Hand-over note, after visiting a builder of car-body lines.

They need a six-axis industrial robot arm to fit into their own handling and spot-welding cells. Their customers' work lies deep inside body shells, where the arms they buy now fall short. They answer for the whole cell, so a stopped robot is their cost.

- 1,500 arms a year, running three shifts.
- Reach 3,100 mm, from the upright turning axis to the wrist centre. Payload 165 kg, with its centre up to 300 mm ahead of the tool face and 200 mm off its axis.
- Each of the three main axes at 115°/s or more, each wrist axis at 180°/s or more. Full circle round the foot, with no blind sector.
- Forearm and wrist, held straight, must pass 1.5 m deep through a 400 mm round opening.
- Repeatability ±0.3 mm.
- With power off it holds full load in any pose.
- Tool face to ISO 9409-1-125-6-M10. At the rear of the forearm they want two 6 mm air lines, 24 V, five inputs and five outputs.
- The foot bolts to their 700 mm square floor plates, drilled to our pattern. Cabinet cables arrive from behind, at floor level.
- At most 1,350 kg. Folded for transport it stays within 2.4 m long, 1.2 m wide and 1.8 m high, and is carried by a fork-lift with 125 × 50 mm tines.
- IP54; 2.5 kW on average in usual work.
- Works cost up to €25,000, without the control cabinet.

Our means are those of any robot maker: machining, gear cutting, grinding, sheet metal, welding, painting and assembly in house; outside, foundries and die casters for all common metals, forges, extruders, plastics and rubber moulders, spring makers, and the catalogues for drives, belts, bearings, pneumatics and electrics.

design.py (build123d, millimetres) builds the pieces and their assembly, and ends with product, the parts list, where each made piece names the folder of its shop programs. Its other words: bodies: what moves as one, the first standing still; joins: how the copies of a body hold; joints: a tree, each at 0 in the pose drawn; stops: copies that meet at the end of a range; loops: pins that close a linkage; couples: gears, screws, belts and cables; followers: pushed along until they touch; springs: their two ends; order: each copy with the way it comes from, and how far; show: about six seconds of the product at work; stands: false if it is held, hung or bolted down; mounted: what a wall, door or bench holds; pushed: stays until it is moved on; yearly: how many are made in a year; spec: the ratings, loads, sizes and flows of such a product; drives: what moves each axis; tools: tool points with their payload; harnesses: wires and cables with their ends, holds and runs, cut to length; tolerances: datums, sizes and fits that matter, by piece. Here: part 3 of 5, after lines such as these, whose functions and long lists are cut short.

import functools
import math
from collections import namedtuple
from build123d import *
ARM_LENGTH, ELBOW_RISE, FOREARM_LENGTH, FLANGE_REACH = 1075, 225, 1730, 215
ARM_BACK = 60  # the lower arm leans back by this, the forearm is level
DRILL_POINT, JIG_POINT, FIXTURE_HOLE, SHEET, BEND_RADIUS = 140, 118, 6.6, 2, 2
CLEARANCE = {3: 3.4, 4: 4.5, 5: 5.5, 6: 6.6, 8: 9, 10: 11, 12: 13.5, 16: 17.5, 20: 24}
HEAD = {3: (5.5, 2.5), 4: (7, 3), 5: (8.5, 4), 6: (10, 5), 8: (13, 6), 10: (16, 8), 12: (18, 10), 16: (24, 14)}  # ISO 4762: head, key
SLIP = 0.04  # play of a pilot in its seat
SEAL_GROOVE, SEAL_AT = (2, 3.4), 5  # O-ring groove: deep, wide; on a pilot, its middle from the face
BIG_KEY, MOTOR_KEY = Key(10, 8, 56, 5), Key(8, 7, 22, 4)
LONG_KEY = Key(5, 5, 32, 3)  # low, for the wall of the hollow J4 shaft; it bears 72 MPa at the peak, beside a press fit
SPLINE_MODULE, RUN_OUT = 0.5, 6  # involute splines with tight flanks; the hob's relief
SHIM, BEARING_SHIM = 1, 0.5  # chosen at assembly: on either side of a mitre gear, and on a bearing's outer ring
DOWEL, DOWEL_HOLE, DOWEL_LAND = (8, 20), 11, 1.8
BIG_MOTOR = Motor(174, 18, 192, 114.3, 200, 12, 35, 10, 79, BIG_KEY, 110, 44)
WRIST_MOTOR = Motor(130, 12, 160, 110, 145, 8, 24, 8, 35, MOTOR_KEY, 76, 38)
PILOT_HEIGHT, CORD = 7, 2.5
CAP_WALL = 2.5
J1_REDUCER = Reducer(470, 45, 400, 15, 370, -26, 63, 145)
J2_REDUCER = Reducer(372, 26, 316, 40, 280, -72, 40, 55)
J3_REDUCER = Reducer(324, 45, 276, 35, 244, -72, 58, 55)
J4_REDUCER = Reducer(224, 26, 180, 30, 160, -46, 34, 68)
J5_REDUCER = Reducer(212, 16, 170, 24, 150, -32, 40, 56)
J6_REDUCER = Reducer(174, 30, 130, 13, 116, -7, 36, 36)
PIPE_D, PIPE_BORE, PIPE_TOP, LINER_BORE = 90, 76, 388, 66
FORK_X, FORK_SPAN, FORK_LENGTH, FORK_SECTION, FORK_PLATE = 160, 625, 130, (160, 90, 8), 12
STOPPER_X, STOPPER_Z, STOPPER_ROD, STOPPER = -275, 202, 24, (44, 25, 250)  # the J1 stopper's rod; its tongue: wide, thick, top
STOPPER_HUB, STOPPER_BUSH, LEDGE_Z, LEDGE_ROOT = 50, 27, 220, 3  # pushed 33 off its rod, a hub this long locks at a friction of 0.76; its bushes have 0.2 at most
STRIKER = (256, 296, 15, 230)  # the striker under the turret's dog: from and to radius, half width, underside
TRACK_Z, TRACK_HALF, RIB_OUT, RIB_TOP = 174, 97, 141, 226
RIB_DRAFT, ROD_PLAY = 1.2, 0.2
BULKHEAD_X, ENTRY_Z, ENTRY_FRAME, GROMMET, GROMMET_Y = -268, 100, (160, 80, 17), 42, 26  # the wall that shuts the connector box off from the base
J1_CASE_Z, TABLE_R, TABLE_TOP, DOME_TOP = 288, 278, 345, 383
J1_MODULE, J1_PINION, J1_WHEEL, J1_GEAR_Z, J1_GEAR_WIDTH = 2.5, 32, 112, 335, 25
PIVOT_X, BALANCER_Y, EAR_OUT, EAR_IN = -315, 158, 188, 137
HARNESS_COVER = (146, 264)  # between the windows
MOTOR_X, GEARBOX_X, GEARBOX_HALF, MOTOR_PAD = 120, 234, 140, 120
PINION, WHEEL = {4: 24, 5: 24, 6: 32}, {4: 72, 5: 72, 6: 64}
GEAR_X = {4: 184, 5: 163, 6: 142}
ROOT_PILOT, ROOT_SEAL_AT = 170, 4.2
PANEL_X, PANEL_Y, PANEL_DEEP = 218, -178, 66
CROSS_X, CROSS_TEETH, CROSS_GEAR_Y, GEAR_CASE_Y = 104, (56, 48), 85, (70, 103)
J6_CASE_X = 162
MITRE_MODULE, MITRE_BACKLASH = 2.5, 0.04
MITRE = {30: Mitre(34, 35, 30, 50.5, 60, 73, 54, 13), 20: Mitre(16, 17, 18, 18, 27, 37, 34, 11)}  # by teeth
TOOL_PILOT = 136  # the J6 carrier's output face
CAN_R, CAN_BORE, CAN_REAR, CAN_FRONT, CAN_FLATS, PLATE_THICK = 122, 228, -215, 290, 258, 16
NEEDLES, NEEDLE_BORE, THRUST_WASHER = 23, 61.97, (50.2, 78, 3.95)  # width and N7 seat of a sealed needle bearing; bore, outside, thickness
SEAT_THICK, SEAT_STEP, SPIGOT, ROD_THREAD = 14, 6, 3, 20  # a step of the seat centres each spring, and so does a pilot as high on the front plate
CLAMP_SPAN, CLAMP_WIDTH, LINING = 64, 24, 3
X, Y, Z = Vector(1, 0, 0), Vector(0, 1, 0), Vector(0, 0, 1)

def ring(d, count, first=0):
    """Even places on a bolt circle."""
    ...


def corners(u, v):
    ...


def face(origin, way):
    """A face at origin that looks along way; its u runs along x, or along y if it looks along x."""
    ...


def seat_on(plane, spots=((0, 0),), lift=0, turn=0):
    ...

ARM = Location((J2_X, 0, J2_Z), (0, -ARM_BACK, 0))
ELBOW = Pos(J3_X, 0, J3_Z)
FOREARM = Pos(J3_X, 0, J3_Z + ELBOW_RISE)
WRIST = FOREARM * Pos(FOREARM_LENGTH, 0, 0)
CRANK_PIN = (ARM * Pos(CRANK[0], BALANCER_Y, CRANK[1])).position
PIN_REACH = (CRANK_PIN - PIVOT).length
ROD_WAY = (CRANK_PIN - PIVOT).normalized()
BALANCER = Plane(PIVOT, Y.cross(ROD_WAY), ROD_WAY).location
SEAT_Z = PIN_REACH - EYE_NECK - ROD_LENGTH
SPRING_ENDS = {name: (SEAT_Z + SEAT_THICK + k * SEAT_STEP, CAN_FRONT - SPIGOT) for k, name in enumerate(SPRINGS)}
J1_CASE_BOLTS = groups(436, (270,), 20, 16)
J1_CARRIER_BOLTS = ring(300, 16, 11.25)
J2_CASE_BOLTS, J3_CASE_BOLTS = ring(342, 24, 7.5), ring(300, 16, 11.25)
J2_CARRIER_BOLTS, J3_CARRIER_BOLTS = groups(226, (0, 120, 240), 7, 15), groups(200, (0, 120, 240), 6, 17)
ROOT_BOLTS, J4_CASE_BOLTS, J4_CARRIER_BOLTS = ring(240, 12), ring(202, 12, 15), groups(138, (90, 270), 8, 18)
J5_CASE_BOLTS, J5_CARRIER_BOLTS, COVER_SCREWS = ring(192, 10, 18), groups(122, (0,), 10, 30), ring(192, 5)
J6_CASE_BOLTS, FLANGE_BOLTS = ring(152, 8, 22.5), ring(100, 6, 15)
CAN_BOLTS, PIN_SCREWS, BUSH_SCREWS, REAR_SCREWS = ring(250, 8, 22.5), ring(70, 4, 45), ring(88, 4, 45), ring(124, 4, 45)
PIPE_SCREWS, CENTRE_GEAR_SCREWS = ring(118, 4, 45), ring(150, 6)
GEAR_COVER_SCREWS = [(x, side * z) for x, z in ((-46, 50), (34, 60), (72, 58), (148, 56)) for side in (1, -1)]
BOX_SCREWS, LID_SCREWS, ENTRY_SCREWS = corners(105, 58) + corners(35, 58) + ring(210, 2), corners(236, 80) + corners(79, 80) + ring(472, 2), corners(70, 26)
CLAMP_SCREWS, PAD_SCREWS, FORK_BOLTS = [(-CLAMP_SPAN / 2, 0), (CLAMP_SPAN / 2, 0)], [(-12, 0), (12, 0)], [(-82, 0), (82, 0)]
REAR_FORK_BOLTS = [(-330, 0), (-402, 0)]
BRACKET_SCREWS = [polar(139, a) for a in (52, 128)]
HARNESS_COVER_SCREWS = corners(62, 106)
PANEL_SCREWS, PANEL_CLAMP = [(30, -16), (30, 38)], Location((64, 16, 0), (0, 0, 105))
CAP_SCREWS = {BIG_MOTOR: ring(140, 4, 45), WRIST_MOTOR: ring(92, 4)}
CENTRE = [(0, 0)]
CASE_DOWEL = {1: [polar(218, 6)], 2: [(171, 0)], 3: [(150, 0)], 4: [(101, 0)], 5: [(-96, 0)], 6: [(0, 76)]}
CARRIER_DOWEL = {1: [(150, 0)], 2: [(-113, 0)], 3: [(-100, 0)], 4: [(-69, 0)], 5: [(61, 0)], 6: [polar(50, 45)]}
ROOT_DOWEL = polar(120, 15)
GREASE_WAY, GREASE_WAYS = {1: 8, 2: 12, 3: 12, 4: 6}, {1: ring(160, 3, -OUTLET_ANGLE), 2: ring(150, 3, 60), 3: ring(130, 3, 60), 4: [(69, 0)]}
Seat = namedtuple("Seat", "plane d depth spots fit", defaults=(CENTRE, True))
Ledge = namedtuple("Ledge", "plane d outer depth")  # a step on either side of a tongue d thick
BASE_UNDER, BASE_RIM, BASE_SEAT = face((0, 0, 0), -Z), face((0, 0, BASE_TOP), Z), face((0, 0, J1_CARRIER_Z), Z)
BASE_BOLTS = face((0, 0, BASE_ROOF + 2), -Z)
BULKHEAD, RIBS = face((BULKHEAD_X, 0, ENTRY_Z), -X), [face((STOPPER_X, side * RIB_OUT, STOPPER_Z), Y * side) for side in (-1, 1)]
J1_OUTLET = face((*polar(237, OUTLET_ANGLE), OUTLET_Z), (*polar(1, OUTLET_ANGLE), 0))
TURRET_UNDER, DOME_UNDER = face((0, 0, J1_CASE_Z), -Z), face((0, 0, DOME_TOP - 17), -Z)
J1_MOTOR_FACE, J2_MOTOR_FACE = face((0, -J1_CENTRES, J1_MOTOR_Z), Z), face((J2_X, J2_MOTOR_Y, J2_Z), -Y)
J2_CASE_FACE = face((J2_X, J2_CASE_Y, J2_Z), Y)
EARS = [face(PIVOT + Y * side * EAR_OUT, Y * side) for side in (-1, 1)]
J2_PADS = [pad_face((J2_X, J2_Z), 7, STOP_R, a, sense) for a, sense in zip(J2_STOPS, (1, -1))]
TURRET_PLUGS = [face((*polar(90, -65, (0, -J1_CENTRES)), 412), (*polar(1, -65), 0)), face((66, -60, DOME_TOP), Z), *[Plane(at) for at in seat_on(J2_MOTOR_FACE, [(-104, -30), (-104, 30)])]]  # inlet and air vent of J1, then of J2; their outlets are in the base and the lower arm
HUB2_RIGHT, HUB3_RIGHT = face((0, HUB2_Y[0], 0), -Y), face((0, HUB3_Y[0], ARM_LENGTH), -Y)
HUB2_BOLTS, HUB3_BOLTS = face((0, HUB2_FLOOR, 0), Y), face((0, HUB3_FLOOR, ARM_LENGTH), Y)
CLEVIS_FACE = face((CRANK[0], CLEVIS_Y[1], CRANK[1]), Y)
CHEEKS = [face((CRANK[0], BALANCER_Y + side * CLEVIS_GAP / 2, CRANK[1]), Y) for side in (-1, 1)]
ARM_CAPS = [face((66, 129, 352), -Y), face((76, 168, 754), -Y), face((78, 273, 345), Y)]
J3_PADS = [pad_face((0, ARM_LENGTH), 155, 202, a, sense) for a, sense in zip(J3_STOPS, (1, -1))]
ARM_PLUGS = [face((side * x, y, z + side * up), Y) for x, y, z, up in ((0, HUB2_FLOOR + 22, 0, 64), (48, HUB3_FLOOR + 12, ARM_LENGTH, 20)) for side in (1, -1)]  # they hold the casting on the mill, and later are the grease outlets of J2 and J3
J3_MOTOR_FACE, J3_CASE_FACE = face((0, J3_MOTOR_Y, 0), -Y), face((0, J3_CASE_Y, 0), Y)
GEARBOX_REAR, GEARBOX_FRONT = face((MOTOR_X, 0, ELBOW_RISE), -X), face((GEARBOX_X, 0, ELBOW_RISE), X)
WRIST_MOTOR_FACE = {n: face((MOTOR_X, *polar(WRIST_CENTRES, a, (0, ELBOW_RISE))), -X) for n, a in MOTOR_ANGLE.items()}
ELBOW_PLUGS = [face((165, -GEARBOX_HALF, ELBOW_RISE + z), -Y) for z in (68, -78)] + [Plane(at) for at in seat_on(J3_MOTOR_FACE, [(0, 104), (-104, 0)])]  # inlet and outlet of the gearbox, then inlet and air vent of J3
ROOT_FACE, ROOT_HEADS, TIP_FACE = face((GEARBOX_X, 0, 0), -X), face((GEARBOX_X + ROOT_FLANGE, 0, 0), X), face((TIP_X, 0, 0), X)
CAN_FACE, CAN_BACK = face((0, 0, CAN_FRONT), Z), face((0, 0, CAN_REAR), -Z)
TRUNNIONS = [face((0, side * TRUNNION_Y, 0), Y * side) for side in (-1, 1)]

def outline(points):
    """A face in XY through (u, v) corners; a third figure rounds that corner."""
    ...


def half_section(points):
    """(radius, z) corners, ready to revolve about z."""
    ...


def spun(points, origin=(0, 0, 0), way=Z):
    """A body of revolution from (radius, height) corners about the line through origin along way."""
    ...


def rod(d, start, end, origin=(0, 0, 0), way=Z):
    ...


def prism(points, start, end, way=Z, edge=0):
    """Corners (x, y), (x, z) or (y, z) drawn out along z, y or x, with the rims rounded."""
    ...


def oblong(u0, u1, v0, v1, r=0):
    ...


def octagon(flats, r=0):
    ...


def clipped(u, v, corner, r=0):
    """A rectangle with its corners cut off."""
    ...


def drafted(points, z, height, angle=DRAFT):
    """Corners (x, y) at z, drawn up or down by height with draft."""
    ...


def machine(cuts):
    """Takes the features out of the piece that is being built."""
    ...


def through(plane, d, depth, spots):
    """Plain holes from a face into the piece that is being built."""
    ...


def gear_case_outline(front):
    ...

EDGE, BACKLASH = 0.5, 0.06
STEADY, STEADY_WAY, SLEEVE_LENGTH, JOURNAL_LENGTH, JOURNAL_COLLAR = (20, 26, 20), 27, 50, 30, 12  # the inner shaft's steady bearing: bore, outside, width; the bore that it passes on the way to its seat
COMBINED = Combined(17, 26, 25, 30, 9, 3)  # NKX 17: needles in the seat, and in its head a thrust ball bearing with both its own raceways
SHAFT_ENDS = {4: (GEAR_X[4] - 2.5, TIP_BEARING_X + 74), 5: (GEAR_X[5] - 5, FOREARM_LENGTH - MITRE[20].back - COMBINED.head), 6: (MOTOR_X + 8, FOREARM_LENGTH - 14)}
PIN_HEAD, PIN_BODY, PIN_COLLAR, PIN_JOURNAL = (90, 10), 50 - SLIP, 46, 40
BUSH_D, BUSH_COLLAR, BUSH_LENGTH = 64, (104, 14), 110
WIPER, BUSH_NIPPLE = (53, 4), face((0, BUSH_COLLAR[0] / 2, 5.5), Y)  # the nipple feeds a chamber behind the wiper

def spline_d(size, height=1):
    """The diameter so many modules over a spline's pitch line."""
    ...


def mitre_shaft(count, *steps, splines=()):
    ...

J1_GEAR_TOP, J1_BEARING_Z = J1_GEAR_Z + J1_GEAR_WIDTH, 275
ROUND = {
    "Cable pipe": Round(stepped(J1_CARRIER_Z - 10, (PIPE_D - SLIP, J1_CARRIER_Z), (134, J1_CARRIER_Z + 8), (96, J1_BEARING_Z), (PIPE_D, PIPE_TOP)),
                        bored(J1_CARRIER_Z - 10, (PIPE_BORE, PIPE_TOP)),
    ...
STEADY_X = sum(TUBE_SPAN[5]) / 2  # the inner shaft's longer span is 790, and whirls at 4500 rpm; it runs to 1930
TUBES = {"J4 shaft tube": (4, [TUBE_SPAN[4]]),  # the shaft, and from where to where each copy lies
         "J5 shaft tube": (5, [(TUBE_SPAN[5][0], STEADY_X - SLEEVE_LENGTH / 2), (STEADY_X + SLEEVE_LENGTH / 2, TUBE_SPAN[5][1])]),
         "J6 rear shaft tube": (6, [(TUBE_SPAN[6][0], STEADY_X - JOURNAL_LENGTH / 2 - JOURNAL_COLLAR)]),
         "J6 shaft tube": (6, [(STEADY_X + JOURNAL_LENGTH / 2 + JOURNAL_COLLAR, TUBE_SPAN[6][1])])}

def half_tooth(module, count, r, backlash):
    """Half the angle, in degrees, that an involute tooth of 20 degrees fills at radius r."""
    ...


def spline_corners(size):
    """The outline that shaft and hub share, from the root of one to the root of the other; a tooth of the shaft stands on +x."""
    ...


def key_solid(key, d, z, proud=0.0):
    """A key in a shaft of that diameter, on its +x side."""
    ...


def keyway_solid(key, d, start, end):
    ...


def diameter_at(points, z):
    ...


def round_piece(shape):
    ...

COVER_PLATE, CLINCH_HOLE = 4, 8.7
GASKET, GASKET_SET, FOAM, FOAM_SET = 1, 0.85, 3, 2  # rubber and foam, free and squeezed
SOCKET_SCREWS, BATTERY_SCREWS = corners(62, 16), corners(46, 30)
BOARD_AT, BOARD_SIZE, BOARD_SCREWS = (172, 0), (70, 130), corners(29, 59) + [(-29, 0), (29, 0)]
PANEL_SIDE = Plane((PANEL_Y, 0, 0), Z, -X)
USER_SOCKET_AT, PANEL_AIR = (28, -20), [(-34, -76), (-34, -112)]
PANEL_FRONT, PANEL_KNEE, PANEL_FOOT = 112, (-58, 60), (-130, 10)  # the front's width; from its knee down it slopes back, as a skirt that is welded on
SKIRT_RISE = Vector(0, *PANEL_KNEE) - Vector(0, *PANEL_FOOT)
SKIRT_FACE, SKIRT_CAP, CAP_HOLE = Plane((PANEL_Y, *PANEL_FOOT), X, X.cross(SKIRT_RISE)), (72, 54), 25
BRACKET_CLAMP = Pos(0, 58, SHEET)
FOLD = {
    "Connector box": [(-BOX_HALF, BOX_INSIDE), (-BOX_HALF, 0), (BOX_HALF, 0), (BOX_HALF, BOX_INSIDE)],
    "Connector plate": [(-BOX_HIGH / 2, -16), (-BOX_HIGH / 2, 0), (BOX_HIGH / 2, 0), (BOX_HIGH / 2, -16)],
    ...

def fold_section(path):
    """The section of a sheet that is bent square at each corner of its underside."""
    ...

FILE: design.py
def make_elbow_panel():
    with BuildPart() as panel:
        extrude(fold_section(FOLD["Elbow panel"]), 140, both=True)
        add(prism([(56, 70), (PANEL_KNEE[0], 70), PANEL_KNEE, PANEL_FOOT, (PANEL_FOOT[0], -70), (56, -70)], -200, 200, X), mode=Mode.INTERSECT)
        add(prism([(-100, -140), (110, -140), (110, -32), (-20, -32)], -70, 10), mode=Mode.SUBTRACT)
        add(prism(oblong(-200, -20, 40, 60), -70, 70), mode=Mode.SUBTRACT)
        add(prism(oblong(PANEL_Y + 50, 0, -10, 60, 4), 60, 70), mode=Mode.SUBTRACT)  # the notch for the harness
        through(PANEL_SIDE, CLEARANCE[6], SHEET, [(45, 26), (36, -76)])
        through(Plane.XY.offset(SHEET), CLEARANCE[8], SHEET, PANEL_SCREWS)
        through(Plane(PANEL_CLAMP).offset(SHEET), 7.5, SHEET, CLAMP_SCREWS)
        through(PANEL_SIDE, 30.2, SHEET, [USER_SOCKET_AT])
        through(PANEL_SIDE, 14.2, SHEET, PANEL_AIR)
    return panel.part


def make_panel_skirt():
    with BuildPart() as skirt:
        with BuildSketch():
            add(outline([(0, 0), (96, 0, 6), (150, 58, 6), (150, 82, 6), (PANEL_FRONT, SKIRT_RISE.length), (0, SKIRT_RISE.length)]))
            with Locations(SKIRT_CAP):
                Circle(CAP_HOLE / 2, mode=Mode.SUBTRACT)
            with Locations((132, 66)):
                SlotOverall(18, 7, 40, mode=Mode.SUBTRACT)
        extrude(amount=SHEET)
    return skirt.part


def make_zero_mark_plate():
    with BuildPart() as plate:
        extrude(fold_section(FOLD["Zero mark plate"]), 21, both=True)
        through(Plane((0, 0, SHEET), Y, Z), CLEARANCE[6], SHEET, PAD_SCREWS)
        add(prism([(-3, 112), (0, 104), (3, 112)], 0, 30, X), mode=Mode.SUBTRACT)  # the notch that is read
    return plate.part


MARK = (12, 10, 1)


def make_witness_mark():
    long, wide, thick = MARK
    with BuildPart() as mark:  # its point is read against that of its partner
        extrude(outline([(0, 0), (-4, wide / 2), (-long, wide / 2, 1), (-long, -wide / 2, 1), (-4, -wide / 2)]), thick, Z)
    return mark.part


def make_hub_bracket():
    with BuildPart() as bracket:
        extrude(outline([(-46, 40, 8), (46, 40, 8), (102, 108, 10), (82, 124, 8), (38, 76, 8), (-38, 76, 8), (-82, 124, 8), (-102, 108, 10)]), SHEET, Z)
        through(Plane.XY.offset(SHEET), CLEARANCE[6], SHEET, BRACKET_SCREWS)
        through(Plane(BRACKET_CLAMP), CLINCH_HOLE, SHEET, CLAMP_SCREWS)
    return bracket.part


def make_harness_cover():
    with BuildPart() as cover:
        with BuildSketch():
            RectangleRounded(*HARNESS_COVER, 6)
            with Locations(*HARNESS_COVER_SCREWS):
                Circle(7.5 / 2, mode=Mode.SUBTRACT)
        extrude(amount=SHEET)
    return cover.part


def gear_case_lid(thickness, open_middle):
    with BuildPart() as lid:
        extrude(Rot(180, 0, 0) * outline(gear_case_outline(J6_CASE_X)), thickness, Z)
        through(Plane.XY.offset(thickness), CLEARANCE[5], thickness, GEAR_COVER_SCREWS)
        if open_middle:
            add([rod(121, 0, thickness), rod(104, 0, thickness, (CROSS_X, 0, 0)), prism(oblong(0, CROSS_X, -44, 44), 0, thickness)], mode=Mode.SUBTRACT)
    return lid.part


def make_gear_cover():
    return gear_case_lid(COVER_PLATE, False)


def make_gear_cover_gasket():
    return gear_case_lid(GASKET, True)


def make_fork_pocket():
    wide, high, wall = FORK_SECTION
    with BuildPart() as pocket:
        with BuildSketch(Plane.YZ):
            RectangleRounded(high, wide, 2 * wall)
            RectangleRounded(high - 2 * wall, wide - 2 * wall, wall, mode=Mode.SUBTRACT)
        extrude(amount=FORK_LENGTH / 2, both=True)
    return pocket.part


def make_fork_plate():
    with BuildPart() as plate:
        extrude(outline([(-100, -18, 4), (100, -18, 4), (100, 22, 8), (74, 84, 8), (-74, 84, 8), (-100, 22, 8)]), FORK_PLATE, Z)
        through(Plane.XY.offset(FORK_PLATE), CLEARANCE[12], FORK_PLATE, FORK_BOLTS)
    return plate.part


def make_rear_fork_plate():
    front = REAR_FORK_BOLTS[0][0] + 20
    with BuildPart() as plate:
        extrude(outline([(-FORK_SPAN - 74, -18, 4), (front, -18, 4), (front, 30, 8), (74 - FORK_SPAN, 84, 8), (-FORK_SPAN - 74, 84, 8)]), FORK_PLATE, Z)
        through(Plane.XY.offset(FORK_PLATE), CLEARANCE[12], FORK_PLATE, REAR_FORK_BOLTS)
    return plate.part


# ================================================================ Mouldings and the board

PAD = {1: (56, 42, 18), 2: (48, 36, 20), 3: (54, 24, 20)}  # 90 Shore A; those of J2 and J3 take about 150 J before the lug nears their screws, an overrun at a sixth of full speed
CAP = {BIG_MOTOR: (168, 16, 104), WRIST_MOTOR: (112, 8, 72)}  # across the brim, its height, across the crown


def cap_body(motor, wall=0.0):
    """An encoder cap's outside, or with its wall the room in it."""
    (brim, step, crown), low = CAP[motor], -1 if wall else 0
    with BuildPart() as body:
        for points, top, edge in ((octagon(brim - 2 * wall, 14 - wall), step, 4), (octagon(crown - 2 * wall, 14 - wall), motor.cap, 6)):
            tier = drafted(points, low, top - wall - low, 3)
            add(tier.fillet(edge - wall, tier.edges().group_by(Axis.Z)[-1]))
        fillet(faces().filter_by_position(Axis.Z, step - wall - 0.01, step - wall + 0.01)[0].inner_wires()[0].edges(), 2 + wall)
        if motor is BIG_MOTOR:  # hood over the encoder's lead
            hood = drafted(oblong(20, brim / 2 - 7 - wall, wall - 24, 24 - wall, 8 - wall), low, motor.cap - 9 - wall - low, 3)
            add(hood.fillet(4 - wall, hood.edges().group_by(Axis.Z)[-1]))
        if wall:
            add([spun([(0, 0), (4.2, 0), (4.5, step), (0, step)], (*p, 0)) for p in CAP_SCREWS[motor]], mode=Mode.SUBTRACT)
    return body.part


def cap_pins(motor):
    return [spun([(0, 0), (2.45, 0), (2.25, CAP[motor][1]), (0, CAP[motor][1])], (*p, 0)) for p in CAP_SCREWS[motor]]


def encoder_cap(motor):
    with BuildPart() as cap:
        add(cap_body(motor))
        add(cap_body(motor, CAP_WALL), mode=Mode.SUBTRACT)
        add(cap_pins(motor), mode=Mode.SUBTRACT)
    return cap.part


def make_encoder_cap():
    return encoder_cap(BIG_MOTOR)


def make_wrist_encoder_cap():
    return encoder_cap(WRIST_MOTOR)


def cap_gasket(motor):
    with BuildPart() as gasket:
        extrude(outline(octagon(CAP[motor][0], 14)), GASKET, Z)
        through(Plane.XY.offset(GASKET), CAP[motor][2] + 4, GASKET, CENTRE)
        through(Plane.XY.offset(GASKET), CLEARANCE[4], GASKET, CAP_SCREWS[motor])
    return gasket.part


def make_encoder_cap_gasket():
    return cap_gasket(BIG_MOTOR)


def make_wrist_cap_gasket():
    return cap_gasket(WRIST_MOTOR)


def buffer(axis):
    long, wide, high = PAD[axis]
    with BuildPart() as pad:
        add(drafted(oblong(-long / 2, long / 2, -wide / 2, wide / 2, 4), 0, high, 3))
        if axis == 1:
            add(prism(oblong(-STOPPER[0] / 2, STOPPER[0] / 2, -STOPPER[1] / 2, STOPPER[1] / 2), 0, high), mode=Mode.SUBTRACT)
        else:
            add([spun([(0, 0), (5.5, 0), (5.9, high), (0, high)], (*p, 0)) for p in PAD_SCREWS], mode=Mode.SUBTRACT)
    return pad.part


def buffer_plate(axis):
    with BuildPart() as plate:  # the buffer is bonded to it, so that its screws clamp steel
        with BuildSketch():
            RectangleRounded(*PAD[axis][:2], 4)
            with Locations(*PAD_SCREWS):
                Circle(CLEARANCE[6] / 2, mode=Mode.SUBTRACT)
        extrude(amount=SHEET)
    return plate.part


def make_j2_buffer():
    return buffer(2)


def make_j2_buffer_plate():
    return buffer_plate(2)


def make_j3_buffer():
    return buffer(3)


def make_j3_buffer_plate():
    return buffer_plate(3)

STOPPER_CUTS = [Seat(face((0, 0, STOPPER_HUB / 2), Z), STOPPER_BUSH, STOPPER_HUB + 1), Ledge(face((0, STOPPER[2] - STOPPER_Z, 0), Y), STOPPER[1], STOPPER_HUB, STOPPER[2] - LEDGE_Z)]
STOPPER_HIGH = STOPPER[2] - TRACK_Z - 1  # its foot rides just over the track, which keeps it upright


def stopper_blank():
    wide, top = STOPPER[0], STOPPER[2] - STOPPER_Z
    with BuildPart() as blank:
        extrude(outline(oblong(-wide / 2, wide / 2, top - STOPPER_HIGH, top)), STOPPER_HUB / 2, both=True)
    return blank.part


def make_j1_stopper():
    with BuildPart() as block:
        add(stopper_blank())
        machine(STOPPER_CUTS)
    return block.part


def make_j1_buffer():
    return buffer(1)  # a collar round the stopper's top


def make_encoder_junction_board():
    with BuildPart() as board:  # shares out the 5 V and the battery line to the six encoders
        with BuildSketch():
            Rectangle(*BOARD_SIZE)
            with Locations(*BOARD_SCREWS):
                Circle(1.6, mode=Mode.SUBTRACT)
        extrude(amount=1.6)
    return board.part


# ================================================================ Bought parts, to their catalogue sizes

BEARING = {"6818": (90, 115, 13), "6010": (50, 80, 16), "6407": (35, 100, 25), "6307": (35, 80, 21), "6911": (55, 80, 13), "6807": (35, 47, 7), "6002": (15, 32, 9),
           "3206": (30, 62, 23.8), "16010": (50, 80, 10), "NA4908-2RS": (40, 62, NEEDLES)}
Holes = namedtuple("Holes", "spots size start end")  # tapped from start to end, or clear from a head's seat at start
REDUCER_HOLES = {  # axis: through the case, tapped in it, through the carrier, tapped in it
    1: ([Holes(J1_CASE_BOLTS, 16, 28, 0)], [], [], [Holes(J1_CARRIER_BOLTS, 16, 63, 29)]),
    2: ([Holes(J2_CASE_BOLTS, 12, 14, 0)], [], [], [Holes(J2_CARRIER_BOLTS, 16, 40, 6)]),
    3: ([Holes(J3_CASE_BOLTS, 12, 32, 0)], [], [], [Holes(J3_CARRIER_BOLTS, 16, 58, 24)]),
    4: ([Holes(J4_CASE_BOLTS, 10, 26, 0)], [], [], [Holes(J4_CARRIER_BOLTS, 10, 34, 12)]),
    5: ([Holes(J5_CASE_BOLTS, 8, 8, 0)], [Holes(COVER_SCREWS, 6, 16, 2)], [Holes(J5_CARRIER_BOLTS, 10, 29, -32)], []),
    6: ([Holes(J6_CASE_BOLTS, 8, 21, 0)], [], [], [Holes(FLANGE_BOLTS, 10, 36, 14)]),
}
REDUCER = dict(enumerate((J1_REDUCER, J2_REDUCER, J3_REDUCER, J4_REDUCER, J5_REDUCER, J6_REDUCER), 1))
FACE_SEALS = {1: (180, 1), 2: (200, 1), 3: (170, 1), 4: (110, 1), 5: (142, -1)}  # carriers that are open to the grease: the O-ring's size as a pilot, on the front or the back
WAY_SEAL = 14  # the same, round the grease way of J4
ROOT_SEAL = ROOT_PILOT + 4 * SEAL_GROOVE[0] - 2 * CORD  # this one lies in the bore
SOCKETS = {"power": (26, 20, 78, 10), "encoder": (14, 14, 20, -19)}  # across, high, from the motor's rear, off its middle


def lathe_shape(points):
    with BuildPart() as piece:
        revolve(half_section(points), Axis.Z)
    return piece.part


def make_ring(bore, outside, high):
    return lathe_shape(oblong(bore / 2, outside / 2, 0, high))


def make_screw(d, length):
    head, key = HEAD[d]
    with BuildPart() as screw:
        revolve(half_section([(0, -length), (d / 2 - 0.5, -length), (d / 2, 0.5 - length), (d / 2, 0), (head / 2, 0), (head / 2, 0.9 * d), (0.44 * head, d), (0, d)]), Axis.Z)
        with BuildSketch(Plane.XY.offset(d)):
            RegularPolygon(key / 2, 6, major_radius=False)
        extrude(amount=-0.55 * d, mode=Mode.SUBTRACT)
    return screw.part


def make_nut(d, flats, high):
    with BuildPart() as nut:
        with BuildSketch():
            RegularPolygon(flats / 2, 6, major_radius=False)
            Circle(d / 2, mode=Mode.SUBTRACT)
        extrude(amount=high)
    return nut.part


def make_lock_nut():
    with BuildPart() as nut:
        add(make_nut(ROD_THREAD, 30, 18))
        revolve(half_section([(ROD_THREAD / 2, 18), (14.1, 18), (12, 24), (ROD_THREAD / 2, 24)]), Axis.Z)
    return nut.part


def make_clinch_nut():
    return lathe_shape([(3, -0.9), (CLINCH_HOLE / 2, -0.9), (CLINCH_HOLE / 2, 0), (5.5, 0), (5.5, 4), (3, 4)])


def make_screw_plug(d):
    with BuildPart() as plug:  # set in with thread sealant
        add(rod(d, -d, 0))
        with BuildSketch():
            RegularPolygon(d / 4, 6, major_radius=False)
        extrude(amount=-0.4 * d, mode=Mode.SUBTRACT)
    return plug.part


def make_grease_nipple(d):
    with BuildPart() as nipple:  # DIN 71412 A
        revolve(half_section([(0, -5.5), (d / 2, -5.5), (d / 2, 3), (2.4, 4.5), (2.4, 6), (3.25, 7.5), (2, 10), (0, 10)]), Axis.Z)
        with BuildSketch():
            RegularPolygon((d + 1) / 2, 6, major_radius=False)
        extrude(amount=3)
    return nipple.part


def make_hole_plug(d):
    r = d / 2
    return lathe_shape([(0, 3), (r + 3, 3, 2), (r + 3, 0), (r + 0.05, 0), (r + 0.05, -5), (r - 0.4, -6), (r - 2, -6), (r - 2, 1), (0, 1)])  # its ribs as they lie pressed in the hole


def make_bearing_ring(code, outer):
    bore, outside, wide = BEARING[code]
    race = bore + 0.32 * (outside - bore)
    return make_ring(race + 0.1, outside, wide) if outer else make_ring(bore, race, wide)


def make_combined_ring():
    bore, outside, length, thrust, head, washer = COMBINED
    needles, seat = (bore + 0.03) / 2, (outside + 0.02) / 2
    return lathe_shape([(needles, washer - head), (thrust / 2, washer - head), (thrust / 2, 0), (seat, 0), (seat, length - head), (needles, length - head)])


def make_circlip(bore, outside, thick, eccentric=0):
    with BuildPart() as clip:
        with BuildSketch():
            with Locations((eccentric, 0)):  # it narrows from its back to its gap
                Circle(outside / 2)
            Circle(bore / 2, mode=Mode.SUBTRACT)
            with Locations((-outside / 2, 0)):
                Rectangle(outside / 2, bore / 8, mode=Mode.SUBTRACT)
        extrude(amount=thick)
    return clip.part


def make_key(key):
    with BuildPart() as piece:
        add(key_solid(key, 2 * key.sunk, 0))
    return piece.part


def make_o_ring(pilot):
    with BuildPart() as seal:
        Torus(pilot / 2 - SEAL_GROOVE[0] + CORD / 2, CORD / 2)
    return seal.part


def make_lip_seal():
    return lathe_shape([(47, 12), (55, 12), (55, 0), (53, 0), (53, 9), (48, 9), (47, 2), (45, 2), (45, 4)])


def make_shaft_seal(bore, outside, wide):
    r, rim = bore / 2, outside / 2
    return lathe_shape([(r + 0.8, wide), (rim, wide), (rim, 0), (rim - 1, 0), (rim - 1, wide - 1.2), (r + 1.6, wide - 1.2), (r + 1, 0.5), (r, 0.5), (r, 1.5)])


def make_diamond_pin():
    """A round shank, and a head that is relieved to two lands on y."""
    r, length, land = DOWEL[0] / 2, DOWEL[1], DOWEL_LAND / 2
    shank, head, neck = r + 0.01, r - 0.01, length / 2
    with BuildPart() as diamond:
        add(spun([(0, 0), (r - 0.8, 0), (shank, 0.8), (shank, neck), (head, neck), (head, length - 0.8), (r - 0.8, length), (0, length)]))
        add([prism([(side * x, y) for x, y in ((land, r), (0.7 * r, 0), (land, -r), (2 * r, -r), (2 * r, r))], neck, length) for side in (-1, 1)], mode=Mode.SUBTRACT)
    return diamond.part


def make_mitre_gear(count):
    """A straight mitre gear: its apex at the origin, a tooth on +x; splined, with a pilot bore behind."""
    spline, pilot, front, floor, splined, back, hub, wide = MITRE[count]
    back, minor, seat = back - SHIM, spline_d(spline, -1) / 2, splined + RUN_OUT - 1
    recess = [(minor, floor), (hub / 2 - 4, floor), (hub / 2 - 4, front)] if floor > front else [(minor, front)]
    m, pitch, slant = MITRE_MODULE, MITRE_MODULE * count / 2, math.sqrt(0.5)
    cone = pitch / slant
    toe = 1 - wide / cone
    at = lambda h, share=1: (share * (pitch + h * slant), share * (pitch - h * slant))
    heights = (-1.2 * m, -0.6 * m, 0, 0.55 * m, 1.1 * m)

    def gap(share):
        flank = [(at(h, share), 180 / count - half_tooth(m, count / slant, cone + h, MITRE_BACKLASH) / slant) for h in heights]
        return Wire.make_polygon([(r, side * r * math.tan(math.radians(a)), z) for side in (-1, 1) for (r, z), a in flank[::side]])

    with BuildPart() as gear:
        rim = at(-1.7 * m)
        revolve(half_section([*recess, (2 * pitch * toe - front, front), at(m, toe), at(m), rim, (hub / 2, rim[1]), (hub / 2, back), (pilot / 2 - 0.01, back), (pilot / 2 - 0.01, seat), (minor, seat)]), Axis.Z)
        cutter = Solid.make_loft([gap(toe - 0.06), gap(1.04)], True)
        add([cutter.rotate(Axis.Z, 360 * (k + 0.5) / count) for k in range(count)], mode=Mode.SUBTRACT, clean=False)
        add(prism(spline_corners(spline), floor, seat), mode=Mode.SUBTRACT, clean=False)
    return gear.part


def pilot_corners(d, length, at=SEAL_AT):
    """A pilot that points to -z from z = 0, with its lead-in and O-ring groove."""
    r, (deep, wide) = (d - SLIP) / 2, SEAL_GROOVE
    return [(r - EDGE, -length), (r, EDGE - length), (r, -at - wide / 2), (d / 2 - deep, -at - wide / 2), (d / 2 - deep, wide / 2 - at), (r, wide / 2 - at), (r, 0)]


def bolt_holes(clear, tapped):
    for h in clear:
        way = math.copysign(1, h.start - h.end)
        r, head = CLEARANCE[h.size] / 2, HEAD[h.size][0] / 2 + 0.75
        hole = spun([(0, h.end), (r, h.end), (r, h.start), (head, h.start), (head, h.start + way * 20), (0, h.start + way * 20)])
        add([Pos(*p) * hole for p in h.spots], mode=Mode.SUBTRACT, clean=False)
    for h in tapped:
        add([rod(h.size, *sorted(h[2:]), (*p, 0)) for p in h.spots], mode=Mode.SUBTRACT, clean=False)


def make_reducer_case(axis):
    r = REDUCER[axis]
    inside, rim = r.carrier / 2 + 0.05, r.flange / 2
    second = [(radius, r.thick - z) for radius, z in pilot_corners(r.pilot, 11)[::-1]] if axis == 5 else []  # carries the round cover
    with BuildPart() as case:
        revolve(half_section([(inside, -r.sunk), *pilot_corners(r.pilot, r.sunk), (rim, 0), (rim, r.thick - 1), (rim - 1, r.thick), *second, (inside, second[-1][1] if second else r.thick)]), Axis.Z)
        if axis == 5:  # end wall with the input shaft's bearing
            revolve(half_section([(inside, r.thick), (79, r.thick), (79, r.front + 4.5), (r.bore / 2, r.front + 4.5), (r.bore / 2, r.front + 0.5), (inside, r.front + 0.5)]), Axis.Z)
            through(Plane.XY.offset(r.front + 4.5), 18, 4, J5_CARRIER_BOLTS)
        if axis == 1:
            revolve(half_section([(inside, -r.sunk), (inside, r.back - 0.5), (r.bore / 2, r.back - 0.5), (r.bore / 2, r.back - 4), (inside + 5, r.back - 4), (inside + 5, -r.sunk)]), Axis.Z)
        if axis == 6:
            revolve(half_section(oblong(r.bore / 2, inside, -r.sunk, r.back - 0.5)), Axis.Z)
            add(prism(oblong(-85, 85, -72, 72, 12), 0, 14) - rod(r.pilot, 0, 14))  # rectangular foot
        through(Plane.XY.offset(DOWEL_HOLE), DOWEL[0] + SLIP, DOWEL_HOLE, CASE_DOWEL[axis])
        bolt_holes(*REDUCER_HOLES[axis][:2])
    return case.part


def make_reducer_carrier(axis):
    r = REDUCER[axis]
    outside = (r.carrier - SLIP) / 2
    spigot = [(r.bore / 2, r.back - 4), (45 - SLIP / 2, r.back - 4), (45 - SLIP / 2, r.back)] if axis == 5 else [(r.bore / 2, r.back)]
    with BuildPart() as carrier:
        revolve(half_section([*spigot, (outside, r.back), (outside, r.front), (r.bore / 2, r.front)]), Axis.Z)
        if axis == 6:
            add(rod(TOOL_PILOT - SLIP, r.thick + 1, r.front))
        if axis not in FACE_SEALS:
            add(rod(r.bore + 2, r.front - 4, r.front))  # sealing cap
        else:
            (d, side), (deep, wide) = FACE_SEALS[axis], SEAL_GROOVE
            z = r.front if side > 0 else r.back
            revolve(half_section(oblong(d / 2 - deep, d / 2 - deep + wide, z - deep, z + deep)), Axis.Z, mode=Mode.SUBTRACT)
            if axis == 4:
                through(Plane.XY.offset(z), WAY_SEAL + 2 * (wide - deep), deep, GREASE_WAYS[4])
        if axis in GREASE_WAYS:
            through(Plane.XY.offset(r.front), GREASE_WAY[axis], r.front - r.back, GREASE_WAYS[axis])
        through(Plane.XY.offset(r.back + DOWEL_HOLE if axis == 5 else r.front), DOWEL[0] + SLIP, DOWEL_HOLE, CARRIER_DOWEL[axis])
        bolt_holes(*REDUCER_HOLES[axis][2:])
    return carrier.part


def make_j1_input_gear():
    low, high = J1_BEARING_Z, J1_GEAR_TOP
    with BuildPart() as gear:
        revolve(half_section([(57.5, low), (71.5, low), (71.5, 320), (85, 320), (85, J1_GEAR_Z), (62.48, J1_GEAR_Z), (62.48, high), (57.5, high), (57.5, high - 13), (54, high - 13), (54, low + 13), (57.5, low + 13)]), Axis.Z)
        bolt_holes([], [Holes(CENTRE_GEAR_SCREWS, 8, J1_GEAR_Z, 320)])
    return gear.part


INPUT_END = 103


def make_input_gear():
    with BuildPart() as gear:
        revolve(half_section([(17.51, BIG_MOTOR.shoulder), (26.5, BIG_MOTOR.shoulder), (26.5, 86), (19, 86), (19, INPUT_END), (4.5, INPUT_END), (4.5, BIG_MOTOR.tip + 1), (17.51, BIG_MOTOR.tip + 1)]), Axis.Z)
        add(keyway_solid(BIG_KEY, 35, 0, BIG_MOTOR.tip + 1), mode=Mode.SUBTRACT)
    return gear.part


def make_j4_input_gear():
    with BuildPart() as gear:
        revolve(half_section([(24.99, 0), (33, 0), (33, 39), (29, 39), (29, 44), (24.99, 44)]), Axis.Z)
        add(keyway_solid(LONG_KEY, 50, 0, 44), mode=Mode.SUBTRACT)
    return gear.part


def make_input_shaft(count, d, end):
    return round_piece(mitre_shaft(count, (d, end)))


def motor_rooms(m):
    """Where the windings and the brake begin and end."""
    return m.flange + 8, m.length - 62, m.length - 54, m.length - 14


def make_stator(m):
    start, end, brake, rear = motor_rooms(m)
    journal, gap = m.shaft / 2 + 3.05, m.rotor / 2 + 0.8
    with BuildPart() as stator:
        extrude(outline(clipped(m.square / 2, m.square / 2, 7, 4)), m.flange, Z)
        for low, high, less in ((m.flange, start + 14, 0), (start + 14, end, 3), (end, m.length, 0)):
            extrude(Pos(0, 0, low) * outline(octagon(m.square - 1 - less, 8)), high - low, Z)
        revolve(half_section([(0, -PILOT_HEIGHT), *pilot_corners(m.pilot, PILOT_HEIGHT, 3.6), (0, 0)]), Axis.Z)
        for d, high, back, side in SOCKETS.values():
            add(rod(d, m.square / 2 - 5, m.square / 2 + high, (0, side, m.length - back), X))
        revolve(half_section([(0, -PILOT_HEIGHT), (journal, -PILOT_HEIGHT), (journal, start), (gap, start), (gap, brake), (gap + 8, brake), (gap + 8, rear), (journal, rear), (journal, m.length), (0, m.length)]), Axis.Z, mode=Mode.SUBTRACT)
        through(Plane.XY.offset(m.flange), CLEARANCE[m.screw], m.flange, ring(m.circle, 4, 45))
        through(Plane.XY.offset(m.length), 4, 11, CAP_SCREWS[m])
    return stator.part


def make_rotor(m):
    start, end = motor_rooms(m)[:2]
    r, journal = m.shaft / 2, m.shaft / 2 + 3
    with BuildPart() as rotor:
        revolve(half_section([(0, 18 - m.tip), (4, 18 - m.tip), (4, -m.tip), (r - EDGE, -m.tip), (r, EDGE - m.tip), (r, -m.shoulder), (journal, -m.shoulder), (journal, start + 2), (m.rotor / 2, start + 2),
                              (m.rotor / 2, end), (journal, end), (journal, m.length - 1), (5, m.length - 1), (5, m.length + 18), (0, m.length + 18)]), Axis.Z)
        add(key_solid(m.key, m.shaft, -(m.tip + m.shoulder) / 2), mode=Mode.SUBTRACT)
    return rotor.part


def make_brake(m):
    return lathe_shape(oblong(m.shaft / 2 + 3.3, m.rotor / 2 + 8.8, *motor_rooms(m)[2:]))


def make_encoder(m):
    r, top = CAP[m][2] / 2 - 9, m.length + m.cap - 8
    return lathe_shape([(5.1, m.length), (r, m.length), (r, top), (0, top), (0, m.length + 19), (5.1, m.length + 19)])


def plug_size(kind):
    """An angled plug: how far its cable lies over the socket's mouth, and how far to the side it leaves."""
    d = SOCKETS[kind][0]
    return 0.9 * d, 1.7 * d


def make_angled_plug(kind):
    d, (rise, reach) = SOCKETS[kind][0], plug_size(kind)
    with BuildPart() as plug:
        revolve(half_section([(d / 2, -9), (d / 2 + 3, -9), (d / 2 + 3, 4), (d / 2 + 1, 4), (d / 2 + 1, rise + d / 2 + 1, d / 4), (0, rise + d / 2 + 1), (0, 0), (d / 2, 0)]), Axis.Z)
        add(spun([(0, 0), (d / 2 - 2, 0), (d / 2 - 2, reach - 10), (d / 2, reach - 10), (d / 2, reach), (0, reach)], (0, 0, rise), X))
    return plug.part


def make_panel_socket():
    with BuildPart() as socket:
        extrude(outline(oblong(-69, 69, -23, 23, 4)), 7, Z)
        add(prism(oblong(-54, 54, -21, 21, 5), 7, 29))
        add(prism(oblong(-51, 51, -17, 17, 3), -12, 0))
        add(prism(oblong(-50, 50, -17, 17, 3), 16, 29), mode=Mode.SUBTRACT)
        add([rod(7, -27, 27, (x, 0, 18), Y) for x in (-32, 32)])
        through(Plane.XY.offset(7), 4, 7, SOCKET_SCREWS)
    return socket.part


CELLS, CELL = corners(18, 18), (34.2, 61.5)  # IEC R20


def make_battery_case():
    with BuildPart() as case:
        extrude(outline(oblong(-53, 53, -44, 44, 6)), 7, Z)
        add(prism(oblong(-38, 38, -38, 38, 8), -58, 0))
        through(Plane.XY.offset(7), CELL[0] + 0.4, CELL[1], CELLS)
        through(Plane.XY.offset(7), 4, 7, BATTERY_SCREWS + ring(92, 2))
    return case.part


def make_battery_lid():
    with BuildPart() as lid:
        extrude(outline(oblong(-53, 53, -44, 44, 6)), 2, Z)
        add(prism(oblong(-38, 38, -38, 38, 8), 2, 7))
        through(Plane.XY.offset(2), CLEARANCE[4], 2, ring(92, 2))
    return lid.part


def make_cell():
    return lathe_shape([(0, 0), (CELL[0] / 2, 0), (CELL[0] / 2, CELL[1] - 1.5), (4.5, CELL[1] - 1.5), (4.5, CELL[1]), (0, CELL[1])])


def make_air_fitting():
    with BuildPart() as fitting:
        revolve(half_section([(2, -18), (7, -18), (7, 16), (3, 16), (3, 4), (2, 4)]), Axis.Z)
        with BuildSketch():
            RegularPolygon(9.5, 6, major_radius=False)
            Circle(6, mode=Mode.SUBTRACT)
        extrude(amount=6)
    return fitting.part


def make_clamp_sleeve(bundle):
    return lathe_shape(oblong(bundle / 2, bundle / 2 + LINING, -CLAMP_WIDTH / 2 - 2, CLAMP_WIDTH / 2 + 2))


def make_entry_frame():
    with BuildPart() as frame:
        with BuildSketch():
            RectangleRounded(*ENTRY_FRAME[:2], 6)
            with Locations(*ring(2 * GROMMET_Y, 2)):
                Rectangle(GROMMET, GROMMET, mode=Mode.SUBTRACT)
            with Locations(*ENTRY_SCREWS):
                Circle(CLEARANCE[6] / 2, mode=Mode.SUBTRACT)
        extrude(amount=ENTRY_FRAME[2])
    return frame.part


def make_grommet(bundle):
    with BuildPart() as grommet:
        with BuildSketch():
            Rectangle(GROMMET, GROMMET)
            Circle(bundle / 2, mode=Mode.SUBTRACT)
        extrude(amount=ENTRY_FRAME[2])
    return grommet.part


def make_user_socket():
    with BuildPart() as socket:
        revolve(half_section([(0, -16), (15, -16), (15, 0), (17, 0), (17, 24), (20, 24), (20, 46, 3), (0, 46)]), Axis.Z)
        extrude(outline(oblong(-23, 23, -23, 23, 4)), 4, Z)
    return socket.part


# ================================================================ Where each copy sits, on which body, and how it gets there

AT, BODIES, JOINS, ORDER = {}, {"base": []}, [], []
HERE, OVER = Location(), Rot(180, 0, 0)


def fit(piece, body, places):
    """Lists copies of a piece on a body, and gives their names."""
    names = []
    for place in places if isinstance(places, list) else [places]:
        AT.setdefault(piece, []).append(place)
        names.append(f"{piece}-{len(AT[piece])}")
    BODIES.setdefault(body, []).extend(names)
    return names


def join(copies, other, how):
    JOINS.extend([copy, other[0], how] for copy in copies)
    return copies


def out(place, way=Z):
    """A direction of a placed piece, in the product's frame."""
    return (place * Pos(way)).position - place.position


def put(copies, way=None, travel=None):
    return {"put": copies, "from": list(way), "travel": travel or 400} if way is not None else {"put": copies}


def led(copies, *moves):
    """Copies that come in round a corner; the moves lead from their place outward."""
    return {"put": copies, "path": [list(move) for move in moves]}


def aside(name, steps, way, travel=None):
    """Builds a group on the bench and brings it in."""
    return [{"group": name, "steps": steps}, put(["@" + name], way, travel)]


def screws(d, length, body, place, spots, lift=0, travel=None, locked=False):
    """locked: set with thread-locking compound, where they turn or their hole opens into the grease."""
    return put(fit(f"Screw M{d}x{length}" + ", thread lock" * locked, body, seat_on(Plane(place), spots, lift)), out(place), travel or length + 30)


def round_neck(piece, body, place, spots, clear):
    """Pieces round a neck: they come in from above and from below."""
    halves = [(way, [p for p in spots if (p[1] > -1) == (way > 0)]) for way in (1, -1)]
    return [led(fit(piece, body, seat_on(Plane(place), half)), X * clear, Z * way * 150, -Y * 600) for way, half in halves]


def bearing(code, place, shaft_body, shaft, housing_body, housing):
    return join(fit(f"Bearing {code} inner ring", shaft_body, place), shaft, "press") + join(fit(f"Bearing {code} outer ring", housing_body, place), housing, "press")


def key(size, body, shaft, d, z, *then):
    return led(fit("Key {}x{}x{}".format(*size), body, shaft * Pos(d / 2 - size.sunk, 0, z)), out(shaft, X) * (size.sunk + 2), *then)


def shaft_key(copy, body, place, *then):
    """The key for a keyseat of a turned shaft."""
    shape = ROUND[copy[0].rpartition("-")[0]]
    size, z = shape.keyseats[0]
    return key(size, body, place, diameter_at(shape.outside, z), z, *then)


def circlip(d, body, place, holder):
    return put(join(fit(f"Circlip {d}", body, place), holder, "snap"), out(place), 60)


def o_ring(pilot, body, place, holder, at=SEAL_AT):
    return put(join(fit(f"O-ring {pilot - 4:.0f}", body, place * Pos(0, 0, -at)), holder, "snap"), -out(place), 100)


def dowel(body, place, spots, holder):
    """Pressed half way into the face at place, with its lands square to the line from the pilot's centre."""
    turn = math.degrees(math.atan2(spots[0][1], spots[0][0]))
    return put(join(fit("Diamond pin", body, seat_on(Plane(place), spots, -DOWEL[1] / 2, turn)), holder, "press"), out(place), 30)


def shaft_seal(size, body, place, holder, way):
    return put(join(fit(f"Shaft seal {size}", body, place), holder, "press"), way)


def grease_plugs(body, frame, faces):
    return [put(fit("Grease plug", body, frame * f.location), out(frame * f.location), 30) for f in faces]


def reducer(axis, place, case_body, carrier_body, way, inside=()):
    r, case = REDUCER[axis], fit(f"J{axis} reducer case", case_body, place)
    carrier = fit(f"J{axis} reducer carrier", carrier_body, place * Rot(0, 0, -ARM_BACK * (axis in (2, 3))))
    steps = [put(case + carrier + list(inside)), o_ring(r.pilot, case_body, place, case)]
    if axis in FACE_SEALS:
        d, side = FACE_SEALS[axis]
        steps.append(o_ring(d, carrier_body, place * (Pos(0, 0, r.front) * OVER if side > 0 else Pos(0, 0, r.back)), carrier, CORD / 2 - SEAL_GROOVE[0]))
    if axis == 4:
        steps.append(o_ring(WAY_SEAL, carrier_body, place * Pos(*GREASE_WAYS[4][0], r.front) * OVER, carrier, CORD / 2 - SEAL_GROOVE[0]))
    return aside(f"J{axis} reducer", steps, way)


MOTOR_AT = {1: J1_MOTOR_FACE.location * Rot(0, 0, 180), 2: J2_MOTOR_FACE.location * Rot(0, 0, -90), 3: ELBOW * J3_MOTOR_FACE.location * Rot(0, 0, -90),
            **{n: ELBOW * f.location * Rot(0, 0, -90 if n == 4 else 180) for n, f in WRIST_MOTOR_FACE.items()}}


def motor(axis, body):
    """A motor with its pinion or input gear and its cap."""
    m, name = (BIG_MOTOR, "Main motor") if axis < 4 else (WRIST_MOTOR, "Wrist motor")
    place, turning = MOTOR_AT[axis], f"J{axis} rotor"
    rotor = place * Rot(0, 0, 0 if axis in (2, 3) else 180 / PINION.get(axis, J1_PINION))
    shaft = rotor * OVER
    stator = fit(name + " stator", body, place)
    steps = [put(stator + fit(name + " rotor", turning, rotor) + fit(name + " brake", body, place) + fit(name + " encoder", body, place)),
             o_ring(m.pilot, body, place, stator, 3.6), key(m.key, turning, shaft, m.shaft, (m.tip + m.shoulder) / 2)]
    if axis in (2, 3):
        steps += [put(fit(f"J{axis} reducer input gear", turning, shaft), out(shaft), 120), screws(8, 40, turning, shaft, CENTRE, INPUT_END, locked=True)]
    else:
        end, washer, length = (103, 44, 40) if axis == 1 else (GEAR_X[axis] - MOTOR_X + 15, 32, {4: 60, 5: 40, 6: 20}[axis])
        steps += [put(fit(f"J{axis} pinion", turning, shaft), out(shaft), 120), put(fit(f"Shaft end washer {washer}", turning, shaft * Pos(0, 0, end)), out(shaft), 40), screws(8, length, turning, shaft, CENTRE, end + 4, locked=True)]
    steps += [put(fit("Encoder cap gasket" if axis < 4 else "Wrist cap gasket", body, place * Pos(0, 0, m.length)), out(place), 60),
              put(fit("Encoder cap" if axis < 4 else "Wrist encoder cap", body, place * Pos(0, 0, m.length + GASKET_SET)), out(place), 60),
              screws(4, 25 if axis < 4 else 16, body, place, CAP_SCREWS[m], m.length + GASKET_SET + CAP[m][1])]
    return [*aside(f"J{axis} motor", steps, out(place)), screws(m.screw, 35 if axis < 4 else 25, body, place, ring(m.circle, 4, 45), m.flange, m.length + 60, locked=axis > 2)]


def stop_buffer(axis, body, place):
    plate, pad = fit(f"J{axis} buffer plate", body, place), fit(f"J{axis} buffer", body, place * Pos(0, 0, SHEET))
    return [*aside(pad[0].lower(), [put(plate), put(join(pad, plate, "glue"), out(place), 30)], out(place), 30), screws(6, 12, body, place, PAD_SCREWS, SHEET)]


def clinch(body, sheet, place, spots):
    """Nuts pressed into the far side of the sheet whose face is at place."""
    return put(join(fit("Clinch nut M6", body, [at * OVER for at in seat_on(Plane(place), spots, -SHEET)]), sheet, "press"), -out(place), 10)


def bulkhead(piece, nut, body, place):
    return [put(fit(piece, body, place), out(place), 40), put(fit(nut, body, place * Pos(0, 0, -SHEET) * OVER), -out(place), 25)]


# ---- Base and J1: built upside down in a turning fixture that holds the turret, so that both bolt rings are driven from above, and then stood on its feet
base, pipe, turret = fit("Base", "base", HERE), fit("Cable pipe", "base", HERE), fit("Turret", "turret", HERE)
sun = fit("J1 reducer input gear", "centre gear", HERE)
STOPPER_AT = face((STOPPER_X, 0, STOPPER_Z), -Y).location
stopper, stopper_rod = fit("J1 stopper", "stopper", STOPPER_AT), fit("Stopper rod", "base", STOPPER_AT)
ORDER += [
    *aside("J1 unit", [
        put(turret), dowel("turret", TURRET_UNDER.location, CASE_DOWEL[1], turret),
        *aside("J1 gearing", [
            *reducer(1, TURRET_UNDER.location, "turret", "base", None),
            *aside("centre gear", [put(sun), put(bearing("6818", Pos(0, 0, J1_BEARING_Z), "base", pipe, "centre gear", sun), -Z), put(bearing("6818", Pos(0, 0, J1_GEAR_TOP - 13), "base", pipe, "centre gear", sun), Z),
                                   put(fit("Centre gear", "centre gear", Pos(0, 0, J1_GEAR_Z)), Z), screws(8, 30, "centre gear", Pos(0, 0, J1_GEAR_Z), CENTRE_GEAR_SCREWS, 16, locked=True)], Z)], -Z),
        screws(16, 55, "turret", TURRET_UNDER.location, J1_CASE_BOLTS, 28),
        *aside("base", [put(base), dowel("base", BASE_SEAT.location, CARRIER_DOWEL[1], base),
                        *aside("cable pipe", [put(pipe), put(join(fit("Pipe liner", "base", HERE), pipe, "press"), Z), o_ring(PIPE_D, "base", BASE_SEAT.location, pipe)], Z), screws(6, 20, "base", BASE_SEAT.location, PIPE_SCREWS, 8, 180)], -Z),
        screws(16, 70, "base", BASE_BOLTS.location, J1_CARRIER_BOLTS)], None),
    *aside("stopper", [put(stopper), *[put(join(fit("Stopper bush", "stopper", at), stopper, "press"), out(at), 40) for at in (STOPPER_AT, STOPPER_AT * OVER)],
                       put(join(fit("J1 buffer", "stopper", Pos(STOPPER_X, 0, STRIKER[3])), stopper, "glue"), Z, 30)], -X, 100),
    put(stopper_rod, -Y), *[circlip(STOPPER_ROD, "base", f.offset(ROD_PLAY).location, stopper_rod) for f in RIBS],
    circlip(PIPE_D, "base", Pos(0, 0, J1_GEAR_TOP), pipe), put(join(fit("Lip seal", "turret", Pos(0, 0, DOME_TOP - 12)), turret, "press"), Z, 60), *motor(1, "turret"), *grease_plugs("turret", HERE, TURRET_PLUGS),
    put(fit("Outlet plug", "base", J1_OUTLET.location), J1_OUTLET.z_dir, 30)]

# ---- J2 and the lower arm
arm = fit("Lower arm", "lower arm", ARM)
for f in J2_PADS:
    ORDER += stop_buffer(2, "turret", f.location)
ORDER += [
    dowel("turret", J2_CASE_FACE.location, CASE_DOWEL[2], turret), *reducer(2, J2_CASE_FACE.location, "turret", "lower arm", Y), screws(12, 40, "turret", J2_CASE_FACE.location, J2_CASE_BOLTS, 14),
    *aside("lower arm", [put(arm), *[dowel("lower arm", ARM * f.offset(-8).location, CARRIER_DOWEL[n], arm) for n, f in ((2, HUB2_RIGHT), (3, HUB3_RIGHT))]], Y),
    screws(16, 140, "lower arm", ARM * HUB2_BOLTS.location, J2_CARRIER_BOLTS), *motor(2, "turret"), *grease_plugs("lower arm", ARM, ARM_PLUGS),
    *[put(join(fit("Core hole plug", "lower arm", ARM * f.location), arm, "press"), f.z_dir, 30) for f in ARM_CAPS]]
for f in J3_PADS:
    ORDER += stop_buffer(3, "lower arm", ARM * f.location)

# ---- Balancer: closed in a press, and pinned on once the harness lies under it
can, eye = fit("Balancer canister", "balancer", BALANCER), fit("Rod eye", "balancer rod", BALANCER * Location((0, 0, PIN_REACH), (90, 0, 0)))
pivot_pins, crank_pin = fit("Pivot pin", "turret", [f.location * OVER for f in EARS]), fit("Crank pin", "lower arm", ARM * CLEVIS_FACE.location * OVER)
PLATE_FACE, SEAT_AT = BALANCER * Pos(0, 0, CAN_FRONT + PLATE_THICK), BALANCER * Pos(0, 0, SEAT_Z)
bush = fit("Rod bush", "balancer", PLATE_FACE)
BALANCER_STEPS = [led(fit(piece, "lower arm", ARM * CHEEKS[0].location), Y * 10, -ROD_WAY * 150) for piece in ("Crank pin spacer", "Pivot thrust washer")]
BALANCER_STEPS += aside("balancer", [
    put(can), *[put(bearing("NA4908-2RS", BALANCER * f.location * OVER, "turret", [p], "balancer", can), f.z_dir, 40) for f, p in zip(TRUNNIONS, pivot_pins)],
    *aside("rod", [put(fit("Balancer rod", "balancer rod", SEAT_AT)), put(fit("Spring seat", "balancer rod", SEAT_AT), -ROD_WAY), put(fit("Lock nut M20", "balancer rod", SEAT_AT * OVER), -ROD_WAY)], ROD_WAY),
    *[put(fit(name, "balancer", BALANCER * Pos(0, 0, start)), ROD_WAY, 600) for name, (start, _) in SPRING_ENDS.items()],
    put(fit("Balancer front plate", "balancer", BALANCER * CAN_FACE.location), ROD_WAY), screws(12, 35, "balancer", PLATE_FACE, CAN_BOLTS),
    put(bush, ROD_WAY), screws(8, 30, "balancer", PLATE_FACE, BUSH_SCREWS, BUSH_COLLAR[1]), put(fit("Grease nipple M6", "balancer", PLATE_FACE * BUSH_NIPPLE.location), Y, 30),
    put(join(fit("Rod wiper", "balancer", PLATE_FACE * Pos(0, 0, BUSH_COLLAR[1]) * OVER), bush, "press"), ROD_WAY), put(eye, ROD_WAY),  # the eye is drawn against the rod's shoulder with thread lock
    *[put(bearing("NA4908-2RS", face(CRANK_PIN, way).location, "lower arm", crank_pin, "balancer rod", eye), way, 40) for way in (Y, -Y)],
    put(fit("Balancer rear cover", "balancer", BALANCER * CAN_BACK.location), -ROD_WAY), screws(8, 16, "balancer", BALANCER * CAN_BACK.location, REAR_SCREWS, COVER_PLATE)], -ROD_WAY, 800)

BALANCER_STEPS += [put(fit("Trunnion thrust washer", "turret", [f.offset(EAR_IN - EAR_OUT).location * OVER for f in EARS]), Z, 150),
                   put(fit("Pivot thrust washer", "lower arm", ARM * CHEEKS[1].location * OVER), -ROD_WAY, 120)]
for copy, body, place in (*zip(pivot_pins, ["turret"] * 2, [f.location for f in EARS]), (crank_pin[0], "lower arm", ARM * CLEVIS_FACE.location)):
    BALANCER_STEPS += [put([copy], out(place), 150), screws(8, 20, body, place, PIN_SCREWS, PIN_HEAD[1]), put(fit("Grease nipple M10", body, place * Pos(0, 0, PIN_HEAD[1])), out(place), 30)]

# ---- J3 and the elbow
elbow, J3_AT = fit("Elbow housing", "forearm", ELBOW), ELBOW * J3_CASE_FACE.location
ORDER += [
    *aside("elbow", [put(elbow), dowel("forearm", J3_AT, CASE_DOWEL[3], elbow), dowel("forearm", ELBOW * GEARBOX_FRONT.location, [ROOT_DOWEL], elbow),
                     *reducer(3, J3_AT, "forearm", "lower arm", Y), screws(12, 55, "forearm", J3_AT, J3_CASE_BOLTS, 32), *grease_plugs("forearm", ELBOW, ELBOW_PLUGS),
                     o_ring(ROOT_SEAL, "forearm", ELBOW * GEARBOX_FRONT.location * OVER, elbow, -ROOT_SEAL_AT)], -Y),
    screws(16, 65, "lower arm", ARM * HUB3_BOLTS.location, J3_CARRIER_BOLTS, travel=160), *motor(3, "forearm")]


# ---- Forearm with its three shafts, J4
def along(x, way=X):
    return FOREARM * face((x, 0, 0), way).location


REAR, FRONT = {n: along(ends[0]) for n, ends in SHAFT_ENDS.items()}, {n: along(ends[1], -X) for n, ends in SHAFT_ENDS.items()}
rear_end = {n: fit(piece, f"J{n} shaft", REAR[n]) for n, piece in ((4, "J4 rear shaft end"), (5, "J5 rear shaft end"), (6, "J6 rear shaft end"))}
front_end = {n: fit(piece, f"J{n} shaft", FRONT[n]) for n, piece in ((4, "J4 front shaft end"), (5, "J5 front shaft end"), (6, "J6 front shaft end"))}
steady = {n: fit(piece, f"J{n} shaft", along(STEADY_X)) for n, piece in ((5, "J5 steady sleeve"), (6, "J6 steady journal"))}


def long_shaft(n):
    """Welded between centres, straightened, ground on its seats and balanced; the beads are dressed flush."""
    tubes = [fit(name, f"J{n} shaft", along(start)) for name, (axis, spans) in TUBES.items() if axis == n for start, _ in spans]
    middle = [put(steady[n]), put(join(tubes[0], steady[n], "weld"), -X), put(join(tubes[1], steady[n], "weld"), X)] if n in steady else [put(tubes[0])]
    steps = [*middle, put(join(rear_end[n], tubes[0], "weld"), -X), put(join(front_end[n], tubes[-1], "weld"), X)]
    if n == 5:  # a long mandrel presses the steady bearing in through the finished shaft's rear end, up to its shoulder, and drives it out from the front
        steps.append(put(join(fit("Steady bearing", "J5 shaft", along(STEADY_X - STEADY[2] / 2)), steady[5], "press"), -X, 720))
    return aside(f"J{n} shaft", steps, X, 1700)


def wheel(n):
    return put(join(fit(f"J{n} wheel", f"J{n} shaft", along(GEAR_X[n])), rear_end[n], "press" if n == 4 else "glue"), -X)


FRONT_SHIM = {30: "Shim ring 35", 20: "Front shim ring 17"}


def mitre(count, body, place, shaft):
    """Pressed onto its spline between two shims. The rear one sets tooth contact and backlash, by 0.7 either way; the front one fills the room up to the circlip, and so sets the J6 shaft's end play."""
    m, way = MITRE[count], -out(place)
    return [put(fit(f"Shim ring {m.pilot}", body, place * Pos(0, 0, m.back - SHIM)), way, 60), put(join(fit(f"Mitre gear {count}", body, place), shaft, "press"), way, 60),
            put(fit(FRONT_SHIM[count], body, place * Pos(0, 0, m.floor - SHIM)), way, 60), circlip(m.spline, body, place * Pos(0, 0, m.floor - SHIM) * OVER, shaft)]


tube, neck, hand = fit("Forearm", "forearm", FOREARM), fit("Wrist housing", "wrist", WRIST), fit("Tilting body", "hand", WRIST)
J4_AT, APEX = FOREARM * TIP_FACE.location, along(FOREARM_LENGTH, -X)
